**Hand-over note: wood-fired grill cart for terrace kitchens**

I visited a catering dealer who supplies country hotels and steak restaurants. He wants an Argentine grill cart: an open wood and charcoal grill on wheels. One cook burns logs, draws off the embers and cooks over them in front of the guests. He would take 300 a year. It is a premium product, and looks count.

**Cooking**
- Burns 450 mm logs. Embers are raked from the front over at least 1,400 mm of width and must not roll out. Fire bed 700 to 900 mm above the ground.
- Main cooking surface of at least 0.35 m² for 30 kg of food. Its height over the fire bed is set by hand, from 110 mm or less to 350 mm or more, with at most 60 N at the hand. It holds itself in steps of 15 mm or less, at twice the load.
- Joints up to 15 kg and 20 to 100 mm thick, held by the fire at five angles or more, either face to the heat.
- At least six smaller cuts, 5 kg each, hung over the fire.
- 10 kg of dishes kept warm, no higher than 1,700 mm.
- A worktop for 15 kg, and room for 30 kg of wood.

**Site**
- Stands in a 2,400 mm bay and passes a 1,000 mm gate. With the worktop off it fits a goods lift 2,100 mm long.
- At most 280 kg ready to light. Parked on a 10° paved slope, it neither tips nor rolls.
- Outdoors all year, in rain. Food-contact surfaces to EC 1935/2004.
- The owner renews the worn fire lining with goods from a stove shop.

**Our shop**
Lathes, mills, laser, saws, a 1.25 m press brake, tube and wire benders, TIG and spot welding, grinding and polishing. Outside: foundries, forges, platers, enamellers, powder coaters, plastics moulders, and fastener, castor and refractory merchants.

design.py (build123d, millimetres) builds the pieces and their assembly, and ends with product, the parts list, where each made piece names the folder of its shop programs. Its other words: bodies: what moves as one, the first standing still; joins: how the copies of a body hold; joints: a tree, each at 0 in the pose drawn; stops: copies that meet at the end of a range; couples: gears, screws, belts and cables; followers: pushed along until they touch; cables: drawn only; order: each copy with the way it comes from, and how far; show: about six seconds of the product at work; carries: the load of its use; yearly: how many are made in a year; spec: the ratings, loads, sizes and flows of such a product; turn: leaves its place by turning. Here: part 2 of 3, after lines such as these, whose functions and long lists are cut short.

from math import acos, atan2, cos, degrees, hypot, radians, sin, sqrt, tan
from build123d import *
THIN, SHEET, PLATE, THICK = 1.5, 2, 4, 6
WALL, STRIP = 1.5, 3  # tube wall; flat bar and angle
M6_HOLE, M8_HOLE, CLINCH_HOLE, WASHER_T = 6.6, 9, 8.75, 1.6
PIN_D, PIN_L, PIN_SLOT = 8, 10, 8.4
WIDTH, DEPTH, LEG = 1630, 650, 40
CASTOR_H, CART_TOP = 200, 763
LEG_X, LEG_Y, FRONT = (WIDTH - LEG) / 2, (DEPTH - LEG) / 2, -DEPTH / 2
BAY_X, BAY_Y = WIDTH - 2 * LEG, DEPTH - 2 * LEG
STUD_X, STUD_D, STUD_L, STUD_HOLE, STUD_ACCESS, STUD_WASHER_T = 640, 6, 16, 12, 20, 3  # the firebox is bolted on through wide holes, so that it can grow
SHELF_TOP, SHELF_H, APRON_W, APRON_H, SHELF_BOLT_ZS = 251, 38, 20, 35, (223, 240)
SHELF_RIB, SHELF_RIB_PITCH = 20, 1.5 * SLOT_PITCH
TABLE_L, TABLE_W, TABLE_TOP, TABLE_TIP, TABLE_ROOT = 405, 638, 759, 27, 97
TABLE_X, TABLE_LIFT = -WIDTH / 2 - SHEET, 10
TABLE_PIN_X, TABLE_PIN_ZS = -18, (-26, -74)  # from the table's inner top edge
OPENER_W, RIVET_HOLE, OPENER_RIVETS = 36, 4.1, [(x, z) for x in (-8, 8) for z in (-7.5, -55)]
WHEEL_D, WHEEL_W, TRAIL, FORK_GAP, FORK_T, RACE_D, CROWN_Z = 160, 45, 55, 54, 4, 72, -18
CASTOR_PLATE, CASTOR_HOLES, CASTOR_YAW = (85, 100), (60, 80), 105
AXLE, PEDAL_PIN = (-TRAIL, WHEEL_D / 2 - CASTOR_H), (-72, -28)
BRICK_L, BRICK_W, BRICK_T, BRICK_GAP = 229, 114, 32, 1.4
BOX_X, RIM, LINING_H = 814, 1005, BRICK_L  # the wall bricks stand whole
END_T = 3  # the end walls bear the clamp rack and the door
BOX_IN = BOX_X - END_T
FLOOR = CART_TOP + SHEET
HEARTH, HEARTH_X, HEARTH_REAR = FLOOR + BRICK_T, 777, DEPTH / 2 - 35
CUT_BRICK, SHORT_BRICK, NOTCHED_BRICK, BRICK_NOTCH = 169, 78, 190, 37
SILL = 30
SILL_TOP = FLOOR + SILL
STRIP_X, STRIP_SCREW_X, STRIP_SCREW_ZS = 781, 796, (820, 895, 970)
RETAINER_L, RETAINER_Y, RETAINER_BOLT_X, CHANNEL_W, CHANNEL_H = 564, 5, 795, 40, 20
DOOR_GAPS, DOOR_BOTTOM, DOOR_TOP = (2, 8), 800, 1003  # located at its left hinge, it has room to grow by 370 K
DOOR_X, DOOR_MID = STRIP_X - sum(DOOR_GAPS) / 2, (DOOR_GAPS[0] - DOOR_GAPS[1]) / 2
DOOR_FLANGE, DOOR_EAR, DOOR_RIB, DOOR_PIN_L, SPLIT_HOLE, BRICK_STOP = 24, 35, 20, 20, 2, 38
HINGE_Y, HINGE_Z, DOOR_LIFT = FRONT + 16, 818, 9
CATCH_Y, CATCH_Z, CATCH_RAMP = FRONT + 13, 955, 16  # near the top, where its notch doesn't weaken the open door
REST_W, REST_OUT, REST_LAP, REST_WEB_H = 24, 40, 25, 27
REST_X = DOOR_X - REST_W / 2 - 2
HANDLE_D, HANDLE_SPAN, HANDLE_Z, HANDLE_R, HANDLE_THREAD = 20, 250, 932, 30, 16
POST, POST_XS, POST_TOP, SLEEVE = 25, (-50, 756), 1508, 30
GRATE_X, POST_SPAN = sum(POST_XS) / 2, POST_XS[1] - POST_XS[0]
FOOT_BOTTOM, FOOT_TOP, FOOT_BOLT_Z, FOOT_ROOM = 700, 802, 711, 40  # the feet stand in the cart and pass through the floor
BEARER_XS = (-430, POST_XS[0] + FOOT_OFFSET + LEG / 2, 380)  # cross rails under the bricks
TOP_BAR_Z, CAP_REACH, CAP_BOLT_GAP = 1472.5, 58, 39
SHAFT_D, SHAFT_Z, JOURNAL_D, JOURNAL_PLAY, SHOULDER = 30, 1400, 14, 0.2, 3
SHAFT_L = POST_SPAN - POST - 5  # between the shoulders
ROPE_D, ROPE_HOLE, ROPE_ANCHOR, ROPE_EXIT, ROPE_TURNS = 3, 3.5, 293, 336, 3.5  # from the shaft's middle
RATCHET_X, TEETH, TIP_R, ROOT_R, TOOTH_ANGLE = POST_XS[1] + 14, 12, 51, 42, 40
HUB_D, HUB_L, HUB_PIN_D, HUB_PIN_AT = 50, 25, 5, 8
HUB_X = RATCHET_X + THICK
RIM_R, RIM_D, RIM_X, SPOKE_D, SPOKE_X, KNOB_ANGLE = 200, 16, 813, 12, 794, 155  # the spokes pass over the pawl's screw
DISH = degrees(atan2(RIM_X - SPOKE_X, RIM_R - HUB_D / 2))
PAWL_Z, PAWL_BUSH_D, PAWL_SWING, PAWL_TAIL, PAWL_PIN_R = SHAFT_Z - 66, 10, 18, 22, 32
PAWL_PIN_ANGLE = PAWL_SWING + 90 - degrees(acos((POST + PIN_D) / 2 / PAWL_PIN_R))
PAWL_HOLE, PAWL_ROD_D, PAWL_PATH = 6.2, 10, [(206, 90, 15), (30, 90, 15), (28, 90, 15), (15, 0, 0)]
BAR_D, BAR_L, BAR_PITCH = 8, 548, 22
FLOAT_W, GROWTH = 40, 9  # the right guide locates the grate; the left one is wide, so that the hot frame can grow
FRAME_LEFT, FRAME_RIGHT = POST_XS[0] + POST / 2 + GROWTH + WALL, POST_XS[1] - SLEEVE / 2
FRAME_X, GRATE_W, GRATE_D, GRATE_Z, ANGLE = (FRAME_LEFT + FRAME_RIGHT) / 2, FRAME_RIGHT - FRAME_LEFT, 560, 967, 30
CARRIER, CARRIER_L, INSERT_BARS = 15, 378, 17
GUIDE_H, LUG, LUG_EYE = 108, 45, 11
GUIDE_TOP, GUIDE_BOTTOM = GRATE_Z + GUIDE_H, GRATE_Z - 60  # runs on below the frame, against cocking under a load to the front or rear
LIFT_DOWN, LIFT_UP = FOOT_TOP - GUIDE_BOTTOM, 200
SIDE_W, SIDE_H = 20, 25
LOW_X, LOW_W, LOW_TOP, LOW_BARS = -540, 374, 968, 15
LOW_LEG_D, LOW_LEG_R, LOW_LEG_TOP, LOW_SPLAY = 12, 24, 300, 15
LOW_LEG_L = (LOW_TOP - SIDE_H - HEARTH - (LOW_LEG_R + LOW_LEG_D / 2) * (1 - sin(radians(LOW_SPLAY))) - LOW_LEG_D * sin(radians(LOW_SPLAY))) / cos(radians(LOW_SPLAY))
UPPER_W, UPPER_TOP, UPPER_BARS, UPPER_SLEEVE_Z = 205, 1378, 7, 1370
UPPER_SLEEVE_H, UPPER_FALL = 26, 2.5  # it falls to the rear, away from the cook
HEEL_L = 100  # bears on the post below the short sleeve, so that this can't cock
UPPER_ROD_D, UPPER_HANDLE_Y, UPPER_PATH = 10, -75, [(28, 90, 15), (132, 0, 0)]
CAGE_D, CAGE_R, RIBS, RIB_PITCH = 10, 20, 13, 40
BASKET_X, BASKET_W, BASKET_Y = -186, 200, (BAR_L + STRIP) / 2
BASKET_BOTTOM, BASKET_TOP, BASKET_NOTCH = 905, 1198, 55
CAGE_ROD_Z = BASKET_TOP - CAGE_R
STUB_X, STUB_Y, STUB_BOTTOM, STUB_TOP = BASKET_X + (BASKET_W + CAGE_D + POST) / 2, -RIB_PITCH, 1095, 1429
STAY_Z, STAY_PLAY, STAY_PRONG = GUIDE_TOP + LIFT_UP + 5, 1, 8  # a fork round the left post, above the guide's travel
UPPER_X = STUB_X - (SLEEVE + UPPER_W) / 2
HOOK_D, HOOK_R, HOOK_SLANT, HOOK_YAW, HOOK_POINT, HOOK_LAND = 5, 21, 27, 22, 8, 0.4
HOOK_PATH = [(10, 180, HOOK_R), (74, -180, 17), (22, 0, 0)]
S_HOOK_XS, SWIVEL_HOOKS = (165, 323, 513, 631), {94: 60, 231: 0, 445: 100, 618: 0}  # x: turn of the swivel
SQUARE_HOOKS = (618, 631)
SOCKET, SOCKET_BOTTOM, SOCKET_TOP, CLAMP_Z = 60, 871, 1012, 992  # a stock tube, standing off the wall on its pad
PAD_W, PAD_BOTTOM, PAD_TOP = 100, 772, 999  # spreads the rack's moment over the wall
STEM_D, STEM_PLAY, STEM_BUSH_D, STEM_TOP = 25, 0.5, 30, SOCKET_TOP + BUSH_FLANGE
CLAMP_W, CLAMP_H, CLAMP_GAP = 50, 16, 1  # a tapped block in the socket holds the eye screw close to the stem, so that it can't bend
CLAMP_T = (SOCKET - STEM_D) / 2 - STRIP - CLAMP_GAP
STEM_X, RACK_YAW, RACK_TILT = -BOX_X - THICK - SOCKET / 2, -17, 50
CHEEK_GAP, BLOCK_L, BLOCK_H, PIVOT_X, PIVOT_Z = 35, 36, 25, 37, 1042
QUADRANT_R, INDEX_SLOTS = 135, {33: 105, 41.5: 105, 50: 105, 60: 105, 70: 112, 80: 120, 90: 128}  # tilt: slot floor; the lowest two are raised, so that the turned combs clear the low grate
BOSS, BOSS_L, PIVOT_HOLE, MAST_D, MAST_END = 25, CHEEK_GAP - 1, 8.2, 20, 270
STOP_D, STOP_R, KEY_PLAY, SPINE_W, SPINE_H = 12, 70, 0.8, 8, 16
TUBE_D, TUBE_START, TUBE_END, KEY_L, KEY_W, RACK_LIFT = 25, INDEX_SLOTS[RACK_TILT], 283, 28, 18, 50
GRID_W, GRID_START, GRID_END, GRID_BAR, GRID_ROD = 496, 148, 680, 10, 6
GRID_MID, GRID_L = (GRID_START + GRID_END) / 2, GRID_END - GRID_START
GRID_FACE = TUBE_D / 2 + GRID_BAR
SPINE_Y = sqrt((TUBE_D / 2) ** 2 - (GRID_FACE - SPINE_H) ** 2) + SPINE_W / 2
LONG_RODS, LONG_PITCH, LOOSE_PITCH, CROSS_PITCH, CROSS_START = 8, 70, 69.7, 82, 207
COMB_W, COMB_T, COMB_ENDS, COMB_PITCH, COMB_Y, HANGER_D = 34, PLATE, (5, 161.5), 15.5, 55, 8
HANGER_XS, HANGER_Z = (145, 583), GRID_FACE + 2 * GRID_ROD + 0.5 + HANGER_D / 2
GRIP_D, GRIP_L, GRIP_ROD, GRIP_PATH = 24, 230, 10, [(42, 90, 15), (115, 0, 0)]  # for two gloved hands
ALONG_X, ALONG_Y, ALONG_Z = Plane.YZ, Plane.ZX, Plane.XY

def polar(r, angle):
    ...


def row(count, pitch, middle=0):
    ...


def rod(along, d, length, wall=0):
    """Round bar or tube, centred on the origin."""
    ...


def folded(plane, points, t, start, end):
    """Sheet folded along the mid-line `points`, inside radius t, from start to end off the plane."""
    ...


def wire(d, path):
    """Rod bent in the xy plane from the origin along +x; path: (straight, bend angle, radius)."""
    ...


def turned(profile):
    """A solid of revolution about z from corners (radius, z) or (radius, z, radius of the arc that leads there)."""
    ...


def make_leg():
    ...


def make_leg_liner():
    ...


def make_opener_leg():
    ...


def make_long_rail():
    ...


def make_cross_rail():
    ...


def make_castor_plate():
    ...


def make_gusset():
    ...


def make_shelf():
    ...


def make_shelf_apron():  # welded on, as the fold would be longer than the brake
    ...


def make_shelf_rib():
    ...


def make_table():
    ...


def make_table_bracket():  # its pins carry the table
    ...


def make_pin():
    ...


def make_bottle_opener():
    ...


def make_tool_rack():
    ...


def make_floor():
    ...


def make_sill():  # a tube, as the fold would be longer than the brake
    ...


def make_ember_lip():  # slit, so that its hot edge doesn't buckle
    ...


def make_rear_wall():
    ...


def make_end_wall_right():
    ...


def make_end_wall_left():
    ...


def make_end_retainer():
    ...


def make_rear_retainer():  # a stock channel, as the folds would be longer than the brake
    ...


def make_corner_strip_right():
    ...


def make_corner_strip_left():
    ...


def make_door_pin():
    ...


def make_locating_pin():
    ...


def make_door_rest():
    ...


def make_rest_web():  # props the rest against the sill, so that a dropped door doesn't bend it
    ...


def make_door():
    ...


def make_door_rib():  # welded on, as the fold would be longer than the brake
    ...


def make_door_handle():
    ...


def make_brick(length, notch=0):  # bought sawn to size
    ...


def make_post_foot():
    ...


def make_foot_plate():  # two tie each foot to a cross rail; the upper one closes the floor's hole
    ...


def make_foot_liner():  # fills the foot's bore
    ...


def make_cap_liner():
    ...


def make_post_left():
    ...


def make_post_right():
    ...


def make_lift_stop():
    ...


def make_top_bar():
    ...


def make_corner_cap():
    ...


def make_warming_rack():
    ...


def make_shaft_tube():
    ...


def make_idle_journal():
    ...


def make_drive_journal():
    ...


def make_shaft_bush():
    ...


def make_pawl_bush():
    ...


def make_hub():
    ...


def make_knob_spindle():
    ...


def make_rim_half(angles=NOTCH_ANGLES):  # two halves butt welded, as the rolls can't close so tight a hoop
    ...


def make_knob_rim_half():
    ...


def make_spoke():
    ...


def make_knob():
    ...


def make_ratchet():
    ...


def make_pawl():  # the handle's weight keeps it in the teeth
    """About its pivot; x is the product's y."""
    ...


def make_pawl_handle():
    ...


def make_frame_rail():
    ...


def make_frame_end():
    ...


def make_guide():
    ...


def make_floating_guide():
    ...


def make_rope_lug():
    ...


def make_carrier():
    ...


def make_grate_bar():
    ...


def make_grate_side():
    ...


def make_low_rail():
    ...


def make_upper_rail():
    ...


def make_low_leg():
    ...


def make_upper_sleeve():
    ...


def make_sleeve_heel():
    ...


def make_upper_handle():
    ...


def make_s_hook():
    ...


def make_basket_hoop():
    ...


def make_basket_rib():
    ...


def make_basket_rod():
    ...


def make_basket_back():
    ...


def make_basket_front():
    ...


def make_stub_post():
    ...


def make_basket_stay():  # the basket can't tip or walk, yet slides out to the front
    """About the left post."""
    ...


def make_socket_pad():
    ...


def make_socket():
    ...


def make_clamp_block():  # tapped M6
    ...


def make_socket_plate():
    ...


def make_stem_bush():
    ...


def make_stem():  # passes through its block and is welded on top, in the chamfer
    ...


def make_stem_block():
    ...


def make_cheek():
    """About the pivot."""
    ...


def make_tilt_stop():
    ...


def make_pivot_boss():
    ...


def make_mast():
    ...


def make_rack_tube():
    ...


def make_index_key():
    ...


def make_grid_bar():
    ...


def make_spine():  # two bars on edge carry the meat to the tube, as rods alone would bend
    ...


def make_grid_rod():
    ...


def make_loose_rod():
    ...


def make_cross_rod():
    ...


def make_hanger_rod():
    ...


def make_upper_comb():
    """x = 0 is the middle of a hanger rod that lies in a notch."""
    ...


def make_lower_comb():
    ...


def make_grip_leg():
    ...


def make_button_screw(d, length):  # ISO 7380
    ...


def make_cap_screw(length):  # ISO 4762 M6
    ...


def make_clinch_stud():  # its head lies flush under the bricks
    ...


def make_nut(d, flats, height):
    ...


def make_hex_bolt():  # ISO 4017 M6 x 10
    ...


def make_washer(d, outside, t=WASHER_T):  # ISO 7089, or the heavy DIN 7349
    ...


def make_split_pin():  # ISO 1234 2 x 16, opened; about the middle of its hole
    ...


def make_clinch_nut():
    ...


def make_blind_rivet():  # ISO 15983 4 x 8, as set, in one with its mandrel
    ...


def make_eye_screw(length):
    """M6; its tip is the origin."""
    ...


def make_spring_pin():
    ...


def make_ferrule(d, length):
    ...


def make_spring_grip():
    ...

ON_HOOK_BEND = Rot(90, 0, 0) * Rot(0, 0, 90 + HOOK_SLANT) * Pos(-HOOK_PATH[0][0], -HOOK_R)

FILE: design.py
def make_swivel_hanger():
    with BuildPart() as hanger:
        add(ON_HOOK_BEND * wire(HOOK_D, [HOOK_PATH[0], (HOOK_R / tan(radians(HOOK_SLANT)), 0, 0)]))
        with Locations((0, 0, -52)):
            Torus(6, 2, rotation=(90, 0, 0))
        with Locations((0, 0, -64)):
            Torus(7.5, 1.8, rotation=(0, 90, 0))
        add(turned([(0, -70), (4.5, -70), (4.5, -75), (2, -75), (2, -80), (3.2, -80), (3.2, -82), (0, -82)]))
    return hanger.part

def make_swivel_hook():
    radius, shank_top = 24, -106
    with BuildPart() as hook:
        with Locations((0, 0, -86)):
            Torus(8, 1.8, rotation=(0, 90, 0))
        with Locations((0, 0, -77.6)):
            Cylinder(4.5, 4.4)
        add(turned([(0, -74), (2.15, -74), (2.15, -79.8), (3.5, -79.8), (3.5, -83), (0, -83)]), mode=Mode.SUBTRACT)
        with Locations((0, 0, -100)):
            Torus(6.5, 2, rotation=(90, 0, 0))
        bent = wire(HOOK_D, [(radius / tan(radians(HOOK_SLANT)), 167, radius), (8, 0, 0)])
        end = bent.faces().filter_by(GeomType.PLANE).sort_by(Axis.Y)[-1]
        point = Plane(end).location * turned([(0, 0), (HOOK_D / 2, 0), (0.3, 22), (0, 22)])
        add(Pos(0, 0, shank_top) * Rot(90, 0, 0) * Rot(0, 0, -90 - HOOK_SLANT) * (bent + point))
    return hook.part


def make_castor_top():
    with BuildPart() as top:
        with BuildSketch():
            RectangleRounded(*CASTOR_PLATE, 8)
            with GridLocations(*CASTOR_HOLES, 2, 2):
                Circle(M8_HOLE / 2, mode=Mode.SUBTRACT)
        extrude(amount=-FORK_T)
        add(turned([(0, -FORK_T), (RACE_D / 2, -FORK_T), (RACE_D / 2 - 2, -11), (7, -11), (7, -22.2), (11, -22.2), (9, -26), (0, -26)]))  # race and king pin
    return top.part


def make_castor_fork():
    y, z = (FORK_GAP + FORK_T) / 2, CROWN_Z - FORK_T / 2
    with BuildPart() as fork:
        add(folded(Plane.YZ, [(-y, -CASTOR_H), (-y, z), (y, z), (y, -CASTOR_H)], FORK_T, -WHEEL_D, WHEEL_D))
        with BuildSketch(Plane.XZ):
            Polygon((RACE_D / 2, CROWN_Z), (-80, CROWN_Z), (-80, -38), (-58, -58), (-TRAIL - 15, AXLE[1] - 15), (10 - TRAIL, AXLE[1] - 15), (RACE_D / 2, -45), align=None)
        extrude(amount=FORK_GAP, both=True, mode=Mode.INTERSECT)
        with Locations((-RACE_D / 2 - 12, 0, CROWN_Z)):  # the crown is open above the pedal
            Box(WHEEL_D, FORK_GAP, 30, align=(Align.MAX, Align.CENTER, Align.CENTER), mode=Mode.SUBTRACT)
        add(turned([(0, CROWN_Z), (RACE_D / 2, CROWN_Z), (RACE_D / 2 - 2, -11.1), (0, -11.1)]))
        Cylinder(7.1, 60, mode=Mode.SUBTRACT)
        add(Pos(AXLE[0], 0, AXLE[1]) * rod(ALONG_Y, 12, FORK_GAP + 26))
        for side in (-90, 90):
            add(Location((AXLE[0], 0, AXLE[1]), (side, 0, 0)) * Pos(0, 0, FORK_GAP / 2 + FORK_T) * make_nut(12, 18, 7))
        add(Pos(PEDAL_PIN[0], 0, PEDAL_PIN[1]) * rod(ALONG_Y, 5, FORK_GAP + 2 * FORK_T + 3))
    return fork.part


def make_castor_wheel():
    with BuildPart() as wheel:
        Cylinder(WHEEL_D / 2, WHEEL_W)
        fillet(wheel.edges().filter_by(GeomType.CIRCLE), 14)
        with BuildSketch(Plane.XY.offset(4), Plane.XY.offset(-4 - WHEEL_W)):  # pockets between the ribs
            Circle(0.37 * WHEEL_D)
            Circle(22, mode=Mode.SUBTRACT)
            with PolarLocations(0, 3, angular_range=180):
                Rectangle(WHEEL_D, 5, mode=Mode.SUBTRACT)
        extrude(amount=WHEEL_W, mode=Mode.SUBTRACT)
        Cylinder(14, FORK_GAP - 0.4)
        Hole(6.1)
    return wheel.part


def make_castor_pedal():
    x, z = PEDAL_PIN
    with BuildPart() as pedal:
        with BuildSketch(Plane.XZ):
            Polygon((x + 6, z - 6), (x + 6, z + 7), (-128, z + 7), (-136, z - 17), (-122, z - 17), (-112, z - 6), align=None)
            with Locations(PEDAL_PIN):
                Circle(2.6, mode=Mode.SUBTRACT)
        extrude(amount=FORK_GAP / 2 - 0.4, both=True)
        with Locations((-144, 8, z - 17)):  # tread
            Box(28, 34, 4)
    return pedal.part


# ---- Places ----
SIDES = (-1, 1)
CORNERS = [(x, y) for y in SIDES for x in SIDES]
TO_RIGHT, TO_LEFT, TO_FRONT, TO_REAR, TO_FLOOR = Rot(0, 90, 0), Rot(0, -90, 0), Rot(90, 0, 0), Rot(-90, 0, 0), Rot(180, 0, 0)  # where +z points
OUTWARD = {-1: TO_LEFT, 1: TO_RIGHT}
HALF_TURN = {-1: Rot(0, 0, 180), 1: Rot(0, 0, 0)}
RAIL_Z = CART_TOP - LEG / 2
CASTORS = [Pos(x * LEG_X, y * LEG_Y, CASTOR_H) for x, y in CORNERS]
FORKS = [castor * Rot(0, 0, -y * CASTOR_YAW) for castor, (_, y) in zip(CASTORS, CORNERS)]  # pedals outward
CASTOR_BOLTS = [castor * Pos(x * CASTOR_HOLES[0] / 2, y * CASTOR_HOLES[1] / 2) for castor in CASTORS for x, y in CORNERS]
SHELF_BOLTS = [Pos(x * WIDTH / 2, y * LEG_Y, z) * OUTWARD[x] for x, y in CORNERS for z in SHELF_BOLT_ZS]
STUDS = [Pos(x * STUD_X, y * LEG_Y, CART_TOP) * TO_FLOOR for x, y in CORNERS]
STRIP_SCREWS = [Pos(x * STRIP_SCREW_X, FRONT, z) * TO_FRONT for x in SIDES for z in STRIP_SCREW_ZS]
RETAINERS = [Pos(x * RETAINER_BOLT_X, RETAINER_Y, RIM - SHEET) * HALF_TURN[x] for x in SIDES]
DOOR, DOOR_PIN_X = Pos(DOOR_MID, 0), STRIP_X + SHEET - DOOR_PIN_L / 2
LEFT_HINGE = Pos(-DOOR_PIN_X, HINGE_Y, HINGE_Z)
POSTS = dict(zip(SIDES, POST_XS))
CAP_BOLTS = [Pos(POSTS[s] - s * x, -POST / 2 - SHEET, TOP_BAR_Z) * TO_FRONT for s in SIDES for x in (0, CAP_BOLT_GAP)]
FOOT_BOLTS = [Pos(x, -SLEEVE / 2, FOOT_BOLT_Z) * TO_FRONT for x in POST_XS]
WHEEL = Pos(0, 0, SHAFT_Z) * Rot(KNOB_ANGLE, 0, 0) * Plane.YZ.location  # z along the shaft, x to the knob
PAWL = Pos(0, 0, PAWL_Z) * Plane.YZ.location
QUADRANT = Pos(STEM_X, 0) * Rot(0, 0, RACK_YAW)
PIVOT = QUADRANT * Pos(PIVOT_X, 0, PIVOT_Z)
RACK = PIVOT * Rot(0, -RACK_TILT, 0)
STOP_ANGLE = 90 - degrees(acos((MAST_D + STOP_D) / 2 / STOP_R))
HOOK_Z = SHAFT_Z + (SHAFT_D + HOOK_D) / 2 - HOOK_R
HOOK_PLACES = {x: Pos(x, 0, HOOK_Z) * Rot(0, 0, 90 if x in SQUARE_HOOKS else 90 - HOOK_YAW) for x in (*S_HOOK_XS, *SWIVEL_HOOKS)}
INSERT_XS = row(2, CARRIER_L + 2, FRAME_X)
LOW, UPPER = Pos(LOW_X, 0, LOW_TOP), Pos(UPPER_X, 0, UPPER_TOP) * Rot(-UPPER_FALL, 0, 0)

SMALL_GRATES = ((LOW, LOW_W, LOW_BARS), (UPPER, UPPER_W, UPPER_BARS))
LOW_LEGS = [LOW * Pos(LOW_LEG_TOP / 2, y * BASKET_Y, -SIDE_H - LOW_LEG_D / 2 - LOW_LEG_R) * TO_FRONT * Rot(0, 0, 90 + LOW_SPLAY) * Pos(-LOW_LEG_L, -LOW_LEG_R) for y in SIDES]

COURSE, STRETCH = BRICK_W + BRICK_GAP, BRICK_L + BRICK_GAP
HEARTH_FRONT = FRONT + SILL + SHEET  # the courses fill the floor up to the ember lip
COURSE_YS = row(5, (HEARTH_FRONT - HEARTH_REAR) / 5, (HEARTH_FRONT + HEARTH_REAR) / 2)
OPEN_YS = COURSE_YS[:2] + COURSE_YS[3:]  # the posts stand in the middle course
BRICK_XS = [BRICK_L / 2 - HEARTH_X + i * STRETCH for i in range(6)]
MIDDLE_COURSE = (BRICK_L, BRICK_L, CUT_BRICK, SHORT_BRICK, NOTCHED_BRICK, BRICK_L, BRICK_L, NOTCHED_BRICK)
MIDDLE_XS = [sum(MIDDLE_COURSE[:i]) + i * BRICK_GAP + length / 2 - HEARTH_X for i, length in enumerate(MIDDLE_COURSE)]

FLOOR_BRICKS = [(x, y) for y in OPEN_YS for x in BRICK_XS] + [(MIDDLE_XS[i], COURSE_YS[2]) for i in (0, 1, 5, 6)]
CUT_BRICKS = [(HEARTH_X - CUT_BRICK / 2, y) for y in OPEN_YS] + [(MIDDLE_XS[2], COURSE_YS[2])]
LINING = [Pos(x, HEARTH_REAR + BRICK_T / 2 + 0.5, FLOOR + LINING_H / 2) * Rot(0, 0, 90) * TO_RIGHT for x in row(14, COURSE)]
LINING += [Pos(x * (BOX_IN - BRICK_T / 2 - 0.5), HEARTH_REAR - (i + 0.5) * COURSE, FLOOR + LINING_H / 2) * TO_RIGHT for x in SIDES for i in range(5)]
ROPE_EYES = {s: Vector(FRAME_X + s * (GRATE_W - LUG) / 2, 0, GUIDE_TOP - LUG_EYE + 2.5) for s in SIDES}
ROPE_EXITS = {s: Vector(GRATE_X + s * ROPE_EXIT, (SHAFT_D + ROPE_D) / 2, SHAFT_Z) for s in SIDES}
ROPE_WAYS = {s: (ROPE_EXITS[s] - ROPE_EYES[s]).normalized() for s in SIDES}

if __name__ == "__main__":
    leg, cross_rail, pin, grate_bar, cross_rod = make_leg(), make_cross_rail(), make_pin(), make_grate_bar(), make_cross_rod()
    castor_top, castor_fork, castor_wheel = make_castor_top(), make_castor_fork(), make_castor_wheel()
    nut6, lock_nut, clinch_nut, washer = make_nut(6, 10, 5.2), make_nut(6, 10, 6), make_clinch_nut(), make_washer(6, 12)

    def copies(piece, places):
        return [place * piece for place in places]

    assembly = Compound(children=[
        Pos(-LEG_X, -LEG_Y) * make_opener_leg(),  # Opener leg-1
        *copies(leg, [Pos(x * LEG_X, y * LEG_Y) for x, y in CORNERS[1:]]),  # Leg
        *copies(make_long_rail(), [Pos(0, y * LEG_Y, RAIL_Z) for y in SIDES]),  # Long rail
        *copies(cross_rail, [Pos(x * LEG_X, 0, z) for z in (RAIL_Z, SHELF_TOP - LEG / 2) for x in SIDES]),  # Cross rail
        *copies(cross_rail, [Pos(x, 0, RAIL_Z) for x in BEARER_XS]),  # Cross rail
        *copies(make_castor_plate(), CASTORS),  # Castor plate
        *copies(make_gusset(), [Pos(x * BAY_X / 2, y * (DEPTH / 2 - 3), CART_TOP - LEG) * HALF_TURN[-y] * TO_REAR * Rot(0, 0, 45 - 45 * x * y) for x, y in CORNERS]),  # Gusset
        Pos(0, 0, SHELF_TOP) * make_shelf(),  # Shelf-1
        *copies(make_shelf_apron(), [Pos(0, y * DEPTH / 2, SHELF_TOP - THIN) * HALF_TURN[y] * TO_FLOOR for y in SIDES]),  # Shelf apron
        *copies(make_shelf_rib(), [Pos(x, 0, SHELF_TOP - THIN - SHELF_RIB / 2) for x in row(2, SHELF_RIB_PITCH)]),  # Shelf rib
        *copies(make_button_screw(6, 50), [bolt * Pos(0, 0, WASHER_T) for bolt in SHELF_BOLTS]),  # Shelf screw
        *copies(washer, [bolt * Pos(0, 0, z) for z in (0, -LEG - WASHER_T) for bolt in SHELF_BOLTS]),  # Shelf washer
        *copies(make_leg_liner(), [bolt * Pos(0, 0, -LEG / 2) for bolt in SHELF_BOLTS]),  # Leg liner
        *copies(clinch_nut, [bolt * Pos(0, 0, -LEG - WASHER_T - THIN) * TO_FLOOR for bolt in SHELF_BOLTS]),  # Shelf nut
        Pos(TABLE_X, 0, TABLE_TOP) * make_table(),  # Table-1
        *copies(make_table_bracket(), [Pos(-WIDTH / 2, y * (TABLE_W / 2 + 2 * SHEET), TABLE_TOP + sum(TABLE_PIN_ZS) / 2) * Rot(90 + 90 * y, 0, 0) for y in SIDES]),  # Table bracket
        *copies(pin, [Pos(TABLE_X + TABLE_PIN_X, y * (TABLE_W / 2 + SHEET - PIN_L / 2), TABLE_TOP + z + 0.2) * TO_REAR for y in SIDES for z in TABLE_PIN_ZS]),  # Pin
        Pos(-LEG_X, FRONT, CART_TOP) * make_bottle_opener(),  # Bottle opener-1
        *copies(make_blind_rivet(), [Pos(x - LEG_X, FRONT - THIN, CART_TOP + z) * TO_FRONT for x, z in OPENER_RIVETS]),  # Opener rivet
        Pos(WIDTH / 2, -180, CART_TOP - 36) * make_tool_rack(),  # Tool rack-1
        *copies(castor_top, CASTORS),  # Castor top
        *copies(castor_fork, FORKS),  # Castor fork
        *copies(castor_wheel, [fork * Pos(AXLE[0], 0, AXLE[1]) * TO_REAR for fork in FORKS]),  # Castor wheel
        *copies(make_castor_pedal(), FORKS),  # Castor pedal
        *copies(make_button_screw(8, 20), [bolt * Pos(0, 0, THICK) for bolt in CASTOR_BOLTS]),  # Castor screw
        *copies(make_nut(8, 13, 9.2), [bolt * Pos(0, 0, -FORK_T) * TO_FLOOR for bolt in CASTOR_BOLTS]),  # Castor nut

        Pos(0, 0, CART_TOP) * make_floor(),  # Floor-1
        *copies(make_clinch_stud(), [stud * Pos(0, 0, -SHEET) for stud in STUDS]),  # Floor stud
        *copies(make_washer(6, 17, STUD_WASHER_T), [stud * Pos(0, 0, WALL) for stud in STUDS]),  # Floor washer
        *copies(lock_nut, [stud * Pos(0, 0, WALL + STUD_WASHER_T) for stud in STUDS]),  # Floor nut
        Pos(0, FRONT + SILL / 2, FLOOR + SILL / 2) * make_sill(),  # Sill-1
        Pos(0, FRONT + SILL, FLOOR) * make_ember_lip(),  # Ember lip-1
        Pos(0, (DEPTH - SHEET) / 2, FLOOR + LINING_H / 2) * make_rear_wall(),  # Rear wall-1
        make_end_wall_left(),  # End wall left-1
        make_end_wall_right(),  # End wall right-1
        *copies(clinch_nut, [screw * Pos(0, 0, -SHEET - END_T) * TO_FLOOR for screw in STRIP_SCREWS]),  # Clinch nut
        *copies(clinch_nut, [cap * Pos(0, 0, -END_T) * TO_FLOOR for cap in RETAINERS]),  # Clinch nut
        *copies(make_end_retainer(), RETAINERS),  # End retainer
        *copies(washer, [cap * Pos(0, 0, SHEET) for cap in RETAINERS]),  # Washer
        *copies(make_hex_bolt(), [cap * Pos(0, 0, SHEET + WASHER_T) for cap in RETAINERS]),  # Retainer bolt
        Pos(0, (DEPTH - CHANNEL_W) / 2 + SHEET + 0.5, FLOOR + LINING_H + SHEET) * TO_FLOOR * make_rear_retainer(),  # Rear retainer-1
        *copies(make_brick(LINING_H), LINING),  # Wall brick
        *copies(make_brick(BRICK_L), [Pos(x, y, HEARTH - BRICK_T / 2) for x, y in FLOOR_BRICKS]),  # Floor brick
        *copies(make_brick(CUT_BRICK), [Pos(x, y, HEARTH - BRICK_T / 2) for x, y in CUT_BRICKS]),  # Cut brick
        Pos(MIDDLE_XS[3], COURSE_YS[2], HEARTH - BRICK_T / 2) * make_brick(SHORT_BRICK),  # Short brick-1
        *copies(make_brick(NOTCHED_BRICK, BRICK_NOTCH), [Pos(MIDDLE_XS[i], COURSE_YS[2], HEARTH - BRICK_T / 2) * HALF_TURN[x] for i, x in zip((4, 7), SIDES)]),  # Notched brick
        make_corner_strip_left(),  # Corner strip left-1
        make_corner_strip_right(),  # Corner strip right-1
        *copies(make_cap_screw(10), STRIP_SCREWS),  # Strip screw
        *copies(make_door_pin(), [Pos(x * DOOR_PIN_X, y, z) * TO_RIGHT for x, y, z in ((-1, CATCH_Y, CATCH_Z), (1, CATCH_Y, CATCH_Z), (1, HINGE_Y, HINGE_Z))]),  # Door pin
        LEFT_HINGE * TO_RIGHT * make_locating_pin(),  # Locating pin-1
        LEFT_HINGE * Pos(-SPLIT_HOLE / 2, 0) * TO_LEFT * make_washer(8, 16),  # Hinge washer-1
        LEFT_HINGE * make_split_pin(),  # Split pin-1
        *copies(make_door_rest(), [DOOR * Pos(x * REST_X, FRONT, SILL_TOP) for x in SIDES]),  # Door rest
        *copies(make_rest_web(), [DOOR * Pos(x * (REST_X + REST_W / 4), FRONT, SILL_TOP) for x in SIDES]),  # Rest web
        DOOR * make_door(),  # Door-1
        *copies(make_door_rib(), [DOOR * Pos(0, FRONT + SHEET + DOOR_RIB / 2, z) for z in (DOOR_BOTTOM + STRIP / 2, DOOR_TOP - STRIP / 2)]),  # Door rib
        DOOR * Pos(-HANDLE_SPAN / 2, FRONT, HANDLE_Z) * Rot(0, 0, -90) * make_door_handle(),  # Door handle-1
        *copies(make_button_screw(8, 12), [DOOR * Pos(x, FRONT + SHEET, HANDLE_Z) * TO_REAR for x in row(2, HANDLE_SPAN)]),  # Handle screw

        *copies(make_post_foot(), [Pos(x, 0) for x in POST_XS]),  # Post foot
        *copies(make_foot_plate(), [Pos(x, 0, z) for x in POST_XS for z in (CART_TOP - LEG, CART_TOP - PLATE)]),  # Foot plate
        Pos(POSTS[-1], 0) * make_post_left(),  # Post left-1
        Pos(POSTS[1], 0) * make_post_right(),  # Post right-1
        *copies(make_lift_stop(), [Pos(x, POST / 2 + 3, GUIDE_TOP + LIFT_UP + 8) for x in POST_XS]),  # Lift stop
        *copies(make_shaft_bush(), [Pos(POSTS[s] - s * POST / 2, 0, SHAFT_Z) * OUTWARD[s] for s in SIDES]),  # Shaft bush
        Pos(GRATE_X, 0, TOP_BAR_Z) * make_top_bar(),  # Top bar-1
        Pos(GRATE_X, 0, TOP_BAR_Z + POST / 2) * make_warming_rack(),  # Warming rack-1
        *copies(make_corner_cap(), [Pos(POSTS[s], 0, TOP_BAR_Z) * HALF_TURN[-s] for s in SIDES]),  # Corner cap
        *copies(make_cap_screw(40), CAP_BOLTS + FOOT_BOLTS),  # Post screw
        *copies(make_cap_liner(), [bolt * Pos(0, 0, -POST / 2 - SHEET) for bolt in CAP_BOLTS]),  # Cap liner
        *copies(make_foot_liner(), [bolt * Pos(0, 0, -SLEEVE / 2) for bolt in FOOT_BOLTS]),  # Foot liner
        *copies(lock_nut, [bolt * Pos(0, 0, -POST - 2 * SHEET) * TO_FLOOR for bolt in CAP_BOLTS]),  # Lock nut
        *copies(lock_nut, [bolt * Pos(0, 0, -SLEEVE) * TO_FLOOR for bolt in FOOT_BOLTS]),  # Lock nut
        Pos(GRATE_X, 0, SHAFT_Z) * make_shaft_tube(),  # Shaft tube-1
        Pos(GRATE_X - SHAFT_L / 2, 0, SHAFT_Z) * TO_LEFT * make_idle_journal(),  # Idle journal-1
        WHEEL * Pos(0, 0, GRATE_X + SHAFT_L / 2) * Rot(0, 0, 90) * make_drive_journal(),  # Drive journal-1
        *copies(make_ferrule(7, 8), [Pos(x, SHAFT_D / 2 + 4, SHAFT_Z) * TO_REAR for x in row(2, 2 * ROPE_ANCHOR, GRATE_X)]),  # Rope stop
        Pos(RATCHET_X, 0, SHAFT_Z) * Plane.YZ.location * make_ratchet(),  # Ratchet-1
        WHEEL * Pos(0, 0, HUB_X) * Rot(0, 0, 90) * make_hub(),  # Hub-1
        WHEEL * Pos(0, 0, HUB_X + HUB_PIN_AT) * Rot(0, 0, 90) * make_spring_pin(),  # Spring pin-1
        *copies(make_spoke(), [WHEEL * Rot(0, 0, a) * Pos(HUB_D / 2, 0, SPOKE_X) * Rot(0, -DISH, 0) for a in (0, 120, 240)]),  # Spoke
        WHEEL * Pos(0, -RIM_R, RIM_X) * make_knob_rim_half(),  # Knob rim half-1
        WHEEL * Pos(0, RIM_R, RIM_X) * HALF_TURN[-1] * make_rim_half(),  # Rim half-1
        WHEEL * Pos(RIM_R, 0, RIM_X - RIM_D / 2) * TO_LEFT * make_knob_spindle(),  # Knob spindle-1
        WHEEL * Pos(RIM_R, 0, RIM_X + RIM_D / 2 + 0.3) * TO_FLOOR * make_knob(),  # Knob-1
        PAWL * Pos(0, 0, RATCHET_X) * make_pawl(),  # Pawl-1
        PAWL * Pos(*polar(PAWL_PIN_R, PAWL_PIN_ANGLE - 90), RATCHET_X - PIN_L / 2) * pin,  # Pin-5
        PAWL * Rot(0, 0, -90 - PAWL_TAIL) * Pos(24, 0, HUB_X + PAWL_ROD_D / 2) * TO_FRONT * make_pawl_handle(),  # Pawl handle-1
        PAWL * Pos(0, 0, POSTS[1] + POST / 2 + 0.1) * TO_FLOOR * make_pawl_bush(),  # Pawl bush-1
        PAWL * Pos(0, 0, POSTS[1] - POST / 2) * TO_FLOOR * make_button_screw(6, 45),  # Pawl screw-1
        PAWL * Pos(0, 0, HUB_X + 0.3) * washer,  # Washer-3
        PAWL * Pos(0, 0, HUB_X + 1.9) * lock_nut,  # Lock nut-7

        *copies(make_frame_rail(), [Pos(FRAME_X, y * GRATE_D / 2, GRATE_Z) * HALF_TURN[-y] for y in SIDES]),  # Frame rail
        *copies(make_frame_end(), [Pos(FRAME_X + x * GRATE_W / 2, 0, GRATE_Z) * Rot(0, 0, 90 * x) for x in SIDES]),  # Frame end
        Pos(FRAME_LEFT - FLOAT_W / 2, 0, (GUIDE_BOTTOM + GUIDE_TOP) / 2) * make_floating_guide(),  # Floating guide-1
        Pos(POSTS[1], 0, (GUIDE_BOTTOM + GUIDE_TOP) / 2) * make_guide(),  # Guide-1
        *copies(make_rope_lug(), [Pos(FRAME_X + x * GRATE_W / 2, 0, GUIDE_TOP) * HALF_TURN[-x] for x in SIDES]),  # Rope lug
        *copies(make_ferrule(8, 28), [Plane(ROPE_EYES[s] + ROPE_WAYS[s] * 55, z_dir=ROPE_WAYS[s]).location for s in SIDES]),  # Ferrule
        *copies(make_carrier(), [Pos(x, y, GRATE_Z + STRIP + CARRIER / 2) for x in INSERT_XS for y in row(2, BAR_L - CARRIER)]),  # Carrier
        *copies(grate_bar, [Pos(x, 0, GRATE_Z + STRIP + CARRIER + BAR_D / 2) for middle in INSERT_XS for x in row(INSERT_BARS, BAR_PITCH, middle)]),  # Grate bar

        *copies(grate_bar, [top * Pos(x, 0, -BAR_D / 2 - 2) for top, _, bars in SMALL_GRATES for x in row(bars, BAR_PITCH)]),  # Grate bar
        *copies(make_grate_side(), [top * Pos(x, 0, -SIDE_H / 2) for top, w, _ in SMALL_GRATES for x in row(2, w - SIDE_W)]),  # Grate side
        *copies(make_low_rail(), [LOW * Pos(0, y, -SIDE_H / 2) for y in row(2, BAR_L + STRIP)]),  # Low rail
        *copies(make_low_leg(), LOW_LEGS),  # Low leg
        *copies(make_upper_rail(), [UPPER * Pos(0, y, -SIDE_H / 2) for y in row(2, BAR_L + STRIP)]),  # Upper rail

        Pos(STUB_X, STUB_Y, UPPER_SLEEVE_Z) * make_upper_sleeve(),  # Upper sleeve-1
        Pos(STUB_X - SLEEVE / 2, STUB_Y + SLEEVE / 2, UPPER_SLEEVE_Z - (UPPER_SLEEVE_H + HEEL_L) / 2) * Rot(0, 0, -90) * TO_RIGHT * make_sleeve_heel(),  # Sleeve heel-1
        UPPER * Pos(UPPER_W / 2 - SIDE_W - UPPER_ROD_D / 2, UPPER_HANDLE_Y, 4 - SIDE_H) * TO_REAR * Rot(0, 0, -90) * make_upper_handle(),  # Upper handle-1
        Pos(STUB_X + SLEEVE / 2, STUB_Y, UPPER_SLEEVE_Z) * TO_RIGHT * nut6,  # Weld nut-1
        Pos(STUB_X + POST / 2, STUB_Y, UPPER_SLEEVE_Z) * TO_RIGHT * Rot(0, 0, 60) * make_eye_screw(16),  # Short eye screw-1
        *copies(make_s_hook(), [HOOK_PLACES[x] * ON_HOOK_BEND for x in S_HOOK_XS]),  # S hook
        *copies(make_swivel_hanger(), [HOOK_PLACES[x] for x in SWIVEL_HOOKS]),  # Swivel hanger
        *copies(make_swivel_hook(), [Pos(x, 0, HOOK_Z) * Rot(0, 0, turn) for x, turn in SWIVEL_HOOKS.items()]),  # Swivel hook

        *copies(make_basket_hoop(), [Pos(BASKET_X + BASKET_W / 2, y * BASKET_Y, HEARTH) * TO_FRONT * Rot(0, 0, 90) for y in SIDES]),  # Basket hoop
        *copies(make_basket_rib(), [Pos(BASKET_X - BASKET_W / 2, y, CAGE_ROD_Z - CAGE_D / 2) * TO_FRONT * Rot(0, 0, -90) for y in row(RIBS, RIB_PITCH)]),  # Basket rib
        *copies(make_basket_rod(), [*[Pos(x, 0, CAGE_ROD_Z) for x in row(2, BASKET_W, BASKET_X)], Pos(BASKET_X, 0, BASKET_BOTTOM + CAGE_D)]),  # Basket rod
        Pos(BASKET_X, -BASKET_Y) * make_basket_front(),  # Basket front-1
        Pos(BASKET_X, BASKET_Y) * HALF_TURN[-1] * make_basket_back(),  # Basket back-1
        Pos(STUB_X, STUB_Y, (STUB_BOTTOM + STUB_TOP) / 2) * make_stub_post(),  # Stub post-1
        Pos(POSTS[-1], 0, STAY_Z) * make_basket_stay(),  # Basket stay-1

        Pos(-BOX_X - THICK / 2, 0, (PAD_BOTTOM + PAD_TOP) / 2) * make_socket_pad(),  # Socket pad-1
        Pos(STEM_X, 0) * make_socket(),  # Socket-1
        *copies(make_socket_plate(), [Pos(STEM_X, 0, z) for z in (SOCKET_BOTTOM, SOCKET_TOP - THICK)]),  # Socket plate
        *copies(make_stem_bush(), [Pos(STEM_X, 0, z) * TO_FLOOR for z in (SOCKET_BOTTOM + THICK, SOCKET_TOP)]),  # Stem bush
        Pos(STEM_X - (STEM_D + CLAMP_T) / 2 - CLAMP_GAP, 0, CLAMP_Z) * make_clamp_block(),  # Clamp block-1
        Pos(STEM_X - STEM_D / 2, 0, CLAMP_Z) * TO_LEFT * Rot(0, 0, 60) * make_eye_screw(30),  # Long eye screw-1
        QUADRANT * make_stem(),  # Stem-1
        QUADRANT * Pos(0, 0, STEM_TOP + BLOCK_H / 2) * make_stem_block(),  # Stem block-1
        *copies(make_cheek(), [PIVOT * Pos(0, y) * TO_FRONT for y in row(2, CHEEK_GAP + PLATE)]),  # Cheek
        *copies(make_tilt_stop(), [PIVOT * Rot(0, -a, 0) * Pos(STOP_R, 0) for a in (min(INDEX_SLOTS) - STOP_ANGLE, max(INDEX_SLOTS) + STOP_ANGLE)]),  # Tilt stop
        PIVOT * Pos(0, -CHEEK_GAP / 2 - PLATE) * TO_FRONT * make_button_screw(8, 55),  # Pivot screw-1
        PIVOT * Pos(0, CHEEK_GAP / 2 + PLATE) * TO_REAR * make_nut(8, 13, 8),  # Pivot nut-1
        RACK * make_pivot_boss(),  # Pivot boss-1
        RACK * Pos((MAST_END + BOSS / 2) / 2, 0) * make_mast(),  # Mast-1
        RACK * Pos((TUBE_START + TUBE_END) / 2, 0) * make_rack_tube(),  # Rack tube-1
        *copies(make_index_key(), [RACK * Pos(TUBE_START + KEY_L / 2, y) for y in row(2, TUBE_D + KEY_W)]),  # Index key
        *copies(make_spine(), [RACK * Pos(GRID_MID, y * SPINE_Y, GRID_FACE - SPINE_H / 2) for y in SIDES]),  # Spine
        *copies(make_grid_bar(), [RACK * Pos(x, 0, GRID_FACE - GRID_BAR / 2) for x in row(2, GRID_L - GRID_BAR, GRID_MID)]),  # Grid bar
        *copies(make_grid_rod(), [RACK * Pos(GRID_MID, y, GRID_FACE - GRID_ROD / 2) for y in row(LONG_RODS, LONG_PITCH)]),  # Grid rod
        *copies(cross_rod, [RACK * Pos(CROSS_START + (i + 0.5) * CROSS_PITCH, 0, GRID_FACE + GRID_ROD / 2) for i in range(5)]),  # Cross rod
        *copies(make_lower_comb(), [RACK * Pos(HANGER_XS[0], y * COMB_Y) for y in SIDES]),  # Lower comb
        *copies(make_upper_comb(), [RACK * Pos(HANGER_XS[1], y) for y in row(2, GRID_W + COMB_T)]),  # Upper comb
        *copies(make_grip_leg(), [RACK * Pos(GRID_END, y * (GRIP_PATH[0][2] + GRIP_PATH[1][0]), GRID_FACE - GRID_BAR / 2) * Rot(90 + 90 * y, 0, 0) for y in SIDES]),  # Grip leg
        RACK * Pos(GRID_END + GRIP_PATH[0][0] + GRIP_PATH[0][2], 0, GRID_FACE - GRID_BAR / 2) * TO_REAR * make_spring_grip(),  # Spring grip-1
        *copies(make_loose_rod(), [RACK * Pos(GRID_MID - 4, y, HANGER_Z - (HANGER_D + GRID_ROD) / 2) for y in row(LONG_RODS, LOOSE_PITCH)]),  # Loose rod
        *copies(cross_rod, [RACK * Pos(CROSS_START + i * CROSS_PITCH, 0, HANGER_Z - HANGER_D / 2 - 1.5 * GRID_ROD) for i in range(6)]),  # Cross rod
        *copies(make_hanger_rod(), [RACK * Pos(x, 0, HANGER_Z) * TO_REAR for x in HANGER_XS]),  # Hanger rod
    ])


# ---- The product ----
STAINLESS = "stainless steel 304"
UP, DOWN, LEFT, RIGHT, FORE, AFT = [0, 0, 1], [0, 0, -1], [-1, 0, 0], [1, 0, 0], [0, -1, 0], [0, 1, 0]
MADE = """Opener leg, Leg, Leg liner, Long rail, Cross rail, Castor plate, Gusset, Shelf, Shelf apron, Shelf rib, Table, Table bracket, Pin, Bottle opener,
    Tool rack, Floor, Sill, Ember lip, Rear wall, End wall left, End wall right, End retainer, Rear retainer, Corner strip left, Corner strip right,
    Door pin, Locating pin, Door rest, Rest web, Door, Door rib, Door handle, Post foot, Foot plate, Foot liner, Cap liner, Post left, Post right, Lift stop, Top bar, Warming rack, Corner cap, Shaft tube,
    Idle journal, Drive journal, Ratchet, Hub, Spoke, Rim half, Knob rim half, Knob spindle, Pawl, Pawl handle, Frame rail, Frame end, Guide, Floating guide, Rope lug,
    Carrier, Grate bar, Grate side, Low rail, Low leg, Upper rail, Upper sleeve, Sleeve heel, Upper handle, S hook, Basket hoop, Basket rib, Basket rod,
    Basket front, Basket back, Stub post, Basket stay, Socket pad, Socket, Clamp block, Socket plate, Stem, Stem block, Cheek, Tilt stop, Pivot boss, Mast, Rack tube,
    Index key, Spine, Grid bar, Grid rod, Cross rod, Lower comb, Upper comb, Grip leg, Loose rod, Hanger rod"""
CASTOR = "swivel castor with brake that locks wheel and swivel, 160 x 45 PU, plate 100 x 85, 200 kg"
LIFT_RATIO = radians(1) * (SHAFT_D + ROPE_D) / 2  # mm a degree
REST_Y, REST_Z = HINGE_Y - FRONT + REST_OUT, HINGE_Z - SILL_TOP - PLATE
DOOR_OPEN = degrees(atan2(REST_Z, REST_Y) + acos((HINGE_Y - FRONT) / hypot(REST_Y, REST_Z)))
UPPER_DOWN, UPPER_OFF = (z - UPPER_SLEEVE_Z + UPPER_SLEEVE_H / 2 for z in (STAY_Z + THICK, STUB_TOP))


def made(name, material=STAINLESS, finish="brushed stainless steel"):
    return {name: {"folder": name.lower().replace(" ", "_"), "material": material, "finish": finish}}


def bought(what, material=STAINLESS, finish="stainless steel", **more):
    return {"bought": what, "material": material, "finish": finish, **more}


def brick(length, more=""):
    sawn = "" if length == BRICK_L else f", sawn to {length}{more}"
    return bought("split firebrick 229 x 114 x 32" + sawn, "fireclay", "#d9823f", grams=round(7.2 * length))


def thread(male, d, pitch, length):
    return [{"male": male, "d": d, "pitch": pitch, "from": [0, 0, 0], "to": [0, 0, length]}]


def n(name, first, last=0):
    """Copies first to last of a piece; n("Leg", 3) is all three."""
    return [f"{name}-{i}" for i in (range(first, last + 1) if last else range(1, first + 1))]


def each(firsts, seconds, kind="weld"):
    return [[a, b, kind] for a, b in zip(firsts, seconds)]


def every(firsts, seconds, kind="weld"):
    return [[a, b, kind] for a in firsts for b in seconds]


def brick_under(x, y):
    return f"Floor brick-{1 + min(range(len(FLOOR_BRICKS)), key=lambda i: abs(FLOOR_BRICKS[i][0] - x) / BRICK_L + abs(FLOOR_BRICKS[i][1] - y) / BRICK_W)}"


def at(place, x=0, y=0, z=0):
    return list((place * Pos(x, y, z)).position)


def way(place, x=0, y=0, z=0):
    return list(Vector(at(place, x, y, z)) - place.position)


def put(names, direction=UP, travel=60):
    return {"put": [names] if isinstance(names, str) else names, "from": direction, "travel": travel}


def group(name, *steps):
    return {"group": name, "steps": list(steps)}


def joint(name, kind, on, point, axis, **more):
    return {"name": name, "type": kind, "on": on, "moves": name, "at": point, "axis": axis, **more}


def rope(side):
    """From its stop through the shaft, round it, down through the lug and back into the ferrule."""
    anchor, lead, radius = GRATE_X + side * ROPE_ANCHOR, side * (ROPE_EXIT - ROPE_ANCHOR), (SHAFT_D + ROPE_D) / 2
    eye, rise, quarters = ROPE_EYES[side], ROPE_WAYS[side], int(4 * ROPE_TURNS)
    wraps = [["frame", [anchor + lead * i / quarters, y, SHAFT_Z + z], [0, z / radius, -y / radius]] for i in (0.25, *range(1, quarters + 1)) for y, z in [polar(radius, 180 - 90 * i)]]
    loop = [["grate", list(eye + rise * up + Vector(0, y, 0)), list(heading)] for up, y, heading in
            ((69, 0, -rise), (41, 0, -rise), (5, 4.5, -rise), (0, 0, FORE), (5, -4.5, rise), (45, 0, rise))]
    return {"d": ROPE_D, "finish": "stainless steel", "through": [*[["shaft", [anchor, y, SHAFT_Z], FORE] for y in (SHAFT_D / 2 + 9, -SHAFT_D / 2)], *wraps, *loop]}


LEGS, END_WALLS, POST_NAMES = ["Opener leg-1", *n("Leg", 3)], ["End wall left-1", "End wall right-1"], ["Post left-1", "Post right-1"]
STRIPS, JOURNALS = ["Corner strip left-1", "Corner strip right-1"], ["Idle journal-1", "Drive journal-1"]
ENDS = {-1: (1, 2, 5, 6), 1: (3, 4, 7, 8)}  # the shelf screws at each end
HEARTH_BRICKS = [*n("Floor brick", len(FLOOR_BRICKS)), *n("Cut brick", len(CUT_BRICKS)), "Short brick-1", *n("Notched brick", 2)]
INSERTS = [(n("Carrier", 2 * i + 1, 2 * i + 2), n("Grate bar", i * INSERT_BARS + 1, (i + 1) * INSERT_BARS)) for i in (0, 1)]
LOW_BAR_NAMES = n("Grate bar", 2 * INSERT_BARS + 1, 2 * INSERT_BARS + LOW_BARS)
UPPER_BAR_NAMES = n("Grate bar", 2 * INSERT_BARS + LOW_BARS + 1, 2 * INSERT_BARS + LOW_BARS + UPPER_BARS)
HOOKS = [([f"S hook-{i + 1}"], x) for i, x in enumerate(S_HOOK_XS)] + [([f"Swivel hanger-{i + 1}", f"Swivel hook-{i + 1}"], x) for i, x in enumerate(SWIVEL_HOOKS)]
GUIDES, SPINES = ["Floating guide-1", "Guide-1"], n("Spine", 2)
SPINE_WAY, OFF_GRID, ACROSS = way(RACK, x=1), way(RACK, z=1), way(RACK, y=1)
UNDER_GRID, ACROSS_BACK = way(RACK, z=-1), way(RACK, y=-1)

product = {
    "name": "Argentine grill cart",
    "yearly": 300,
    "pieces": {
        **{k: v for name in MADE.split(",") for k, v in made(name.strip()).items()},
        **{k: v for name in ("Shaft bush", "Pawl bush", "Stem bush") for k, v in made(name, "phosphor bronze", "bronze").items()},
        **made("Knob", "aluminium 6061-T6", "polished aluminium"),
        **{name: bought(size) for name, size in {
            "Shelf screw": "ISO7380 M6x50", "Strip screw": "ISO4762 M6x10", "Post screw": "ISO4762 M6x40", "Pawl screw": "ISO7380 M6x45",
            "Castor screw": "ISO7380 M8x20", "Handle screw": "ISO7380 M8x12", "Pivot screw": "ISO7380 M8x55", "Retainer bolt": "ISO4017 M6x10",
            "Weld nut": "ISO4032 M6", "Castor nut": "ISO7040 M8", "Washer": "ISO7089 M6", "Shelf washer": "ISO7089 M6", "Hinge washer": "ISO7089 M8"}.items()},
        **{name: bought(size, "stainless steel 420") for name, size in {
            "Clinch nut": "CLINCH M6", "Shelf nut": "CLINCH M6", "Floor stud": "STUD M6x16"}.items()},
        **{name: bought("all-metal lock nut ISO 7042 M6, stainless A2", threads=thread(False, 6, 1, 6)) for name in ("Lock nut", "Floor nut")},  # no nylon near the fire
        "Floor washer": bought("heavy washer DIN 7349 M6, 17 x 3, stainless A2"),
        "Pivot nut": bought("all-metal lock nut ISO 7042 M8, stainless A2", threads=thread(False, 8, 1.25, 8)),
        "Opener rivet": bought("blind rivet ISO 15983 4 x 8, dome, stainless A2", set=True),
        "Short eye screw": bought("eye screw M6 x 16, stainless A2", threads=thread(True, 6, 1, 16)),
        "Long eye screw": bought("eye screw M6 x 30, stainless A2", threads=thread(True, 6, 1, 30)),
        "Split pin": bought("opened split pin ISO1234 2 x 16, in 8 mm pin, stainless A2", flexible=True),
        "Spring pin": bought("slotted spring pin ISO 8752 5 x 50, stainless"),
        "Ferrule": bought("ferrule for 3 mm wire rope, stainless"), "Rope stop": bought("stop sleeve for 3 mm wire rope, stainless"),
        "Spring grip": bought("coiled wire grip 24 x 230, stainless"),
        **{name: bought("swivel meat hook 210 x 5, stainless") for name in ("Swivel hanger", "Swivel hook")},
        "Wall brick": brick(LINING_H), "Floor brick": brick(BRICK_L), "Cut brick": brick(CUT_BRICK), "Short brick": brick(SHORT_BRICK),
        "Notched brick": brick(NOTCHED_BRICK, " and notched"),
        **{f"Castor {part}": bought(CASTOR, *look, grams=grams) for part, look, grams in (
            ("top", ("zinc steel", "zinc steel"), 450), ("fork", ("zinc steel", "zinc steel"), 850), ("wheel", ("rubber", "#8d8b88 plastic"), 650),
            ("pedal", ("zinc steel", "zinc steel"), 120))},
    },
    "bodies": {
        "frame": [],
        "shaft": ["Shaft tube-1", *JOURNALS, *n("Rope stop", 2), "Ratchet-1", "Hub-1", "Spring pin-1", *n("Spoke", 3), "Rim half-1", "Knob rim half-1", "Knob spindle-1"],
        "knob": ["Knob-1"],
        "pawl": ["Pawl-1", "Pin-5", "Pawl handle-1"],
        "grate": [*n("Frame rail", 2), *n("Frame end", 2), *GUIDES, *n("Rope lug", 2), *n("Ferrule", 2), *n("Carrier", 4), *n("Grate bar", 2 * INSERT_BARS)],
        "door": ["Door-1", *n("Door rib", 2), "Door handle-1", *n("Handle screw", 2)],
        "table": ["Table-1"],
        "upper grate": [*n("Upper rail", 2), *n("Grate side", 3, 4), *UPPER_BAR_NAMES, "Upper sleeve-1", "Sleeve heel-1", "Upper handle-1", "Weld nut-1"],
        "upper clamp": ["Short eye screw-1"],
        "stem clamp": ["Long eye screw-1"],
        "quadrant": ["Stem-1", "Stem block-1", *n("Cheek", 2), *n("Tilt stop", 2), "Pivot screw-1", "Pivot nut-1"],
        "mast": ["Pivot boss-1", "Mast-1"],
        "rack": ["Rack tube-1", *n("Index key", 2), *SPINES, *n("Grid bar", 2), *n("Grid rod", LONG_RODS), *n("Cross rod", 5),
                 *n("Lower comb", 2), *n("Upper comb", 2), *n("Grip leg", 2), "Spring grip-1"],
        "loose grid": [*n("Loose rod", LONG_RODS), *n("Cross rod", 6, 11), *n("Hanger rod", 2)],
        **{f"hook {i}": names[:1] for i, (names, _) in enumerate(HOOKS, 1)},
        **{f"swivel {i}": [f"Swivel hook-{i}"] for i in range(1, len(SWIVEL_HOOKS) + 1)},
        **{f"{part} {i}": [f"Castor {part}-{i}"] for i in range(1, 5) for part in ("fork", "wheel", "pedal")},
    },
    "joins": [  # welds are TIG; the crossings of the rack's grids are resistance welded
        *each(LEGS, n("Castor plate", 4)), *each(LEGS, n("Gusset", 4)), *each(LEGS, 2 * n("Cross rail", 2)), *each(LEGS, 2 * n("Cross rail", 3, 4)),
        *each(LEGS, n("Leg liner", 8)[::2]), *each(LEGS, n("Leg liner", 8)[1::2]), *every(["Shelf-1"], n("Shelf nut", 8), "press"),
        *every(["Long rail-1"], LEGS[:2] + n("Gusset", 2)), *every(["Long rail-2"], LEGS[2:] + n("Gusset", 3, 4)),
        *every(n("Long rail", 2), n("Cross rail", 5, 7)), *every(["Shelf-1"], n("Shelf apron", 2) + n("Shelf rib", 2)), ["Tool rack-1", "Cross rail-2", "weld"],
        *every(n("Opener rivet", 4), ["Opener leg-1"], "stake"),  # blind rivets
        *each(LEGS[::2], n("Table bracket", 2)), *every(["Table bracket-1"], n("Pin", 2)), *every(["Table bracket-2"], n("Pin", 3, 4)),
        *every(["Post foot-1", "Cross rail-6"], n("Foot plate", 2)), *every(["Post foot-2", "Cross rail-2"], n("Foot plate", 3, 4)),
        *every(["Floor-1"], ["Sill-1", "Rear wall-1", *END_WALLS]), *every(["Floor-1"], n("Floor stud", 4), "press"),

        *every(END_WALLS, ["Rear wall-1", "Sill-1"]), *every(["Sill-1"], ["Ember lip-1", *n("Door rest", 2), *n("Rest web", 2)]), *each(n("Door rest", 2), n("Rest web", 2)),
        *every(STRIPS[:1], ["Door pin-1", "Locating pin-1"]), *every(STRIPS[1:], n("Door pin", 2, 3)),
        *every(END_WALLS[:1], [*n("Clinch nut", 3), "Clinch nut-7"], "press"), *every(END_WALLS[1:], [*n("Clinch nut", 4, 6), "Clinch nut-8"], "press"),
        *every([*n("Wall brick", len(LINING)), *HEARTH_BRICKS], ["Floor-1"], "rests"), *every(["Rear retainer-1"], ["Wall brick-2", "Wall brick-13"], "rests"),
        *every(["Door-1"], n("Door rib", 2)),

        *each(POST_NAMES, n("Foot liner", 2)), *each(POST_NAMES, n("Cap liner", 4)[::2]), *every(["Top bar-1"], n("Cap liner", 4)[1::2]),
        *each(POST_NAMES, n("Lift stop", 2)), *each(n("Shaft bush", 2), POST_NAMES, "press"), ["Warming rack-1", "Top bar-1", "weld"],
        *every(["Shaft tube-1"], JOURNALS), *every(["Hub-1"], ["Ratchet-1", *n("Spoke", 3)]),
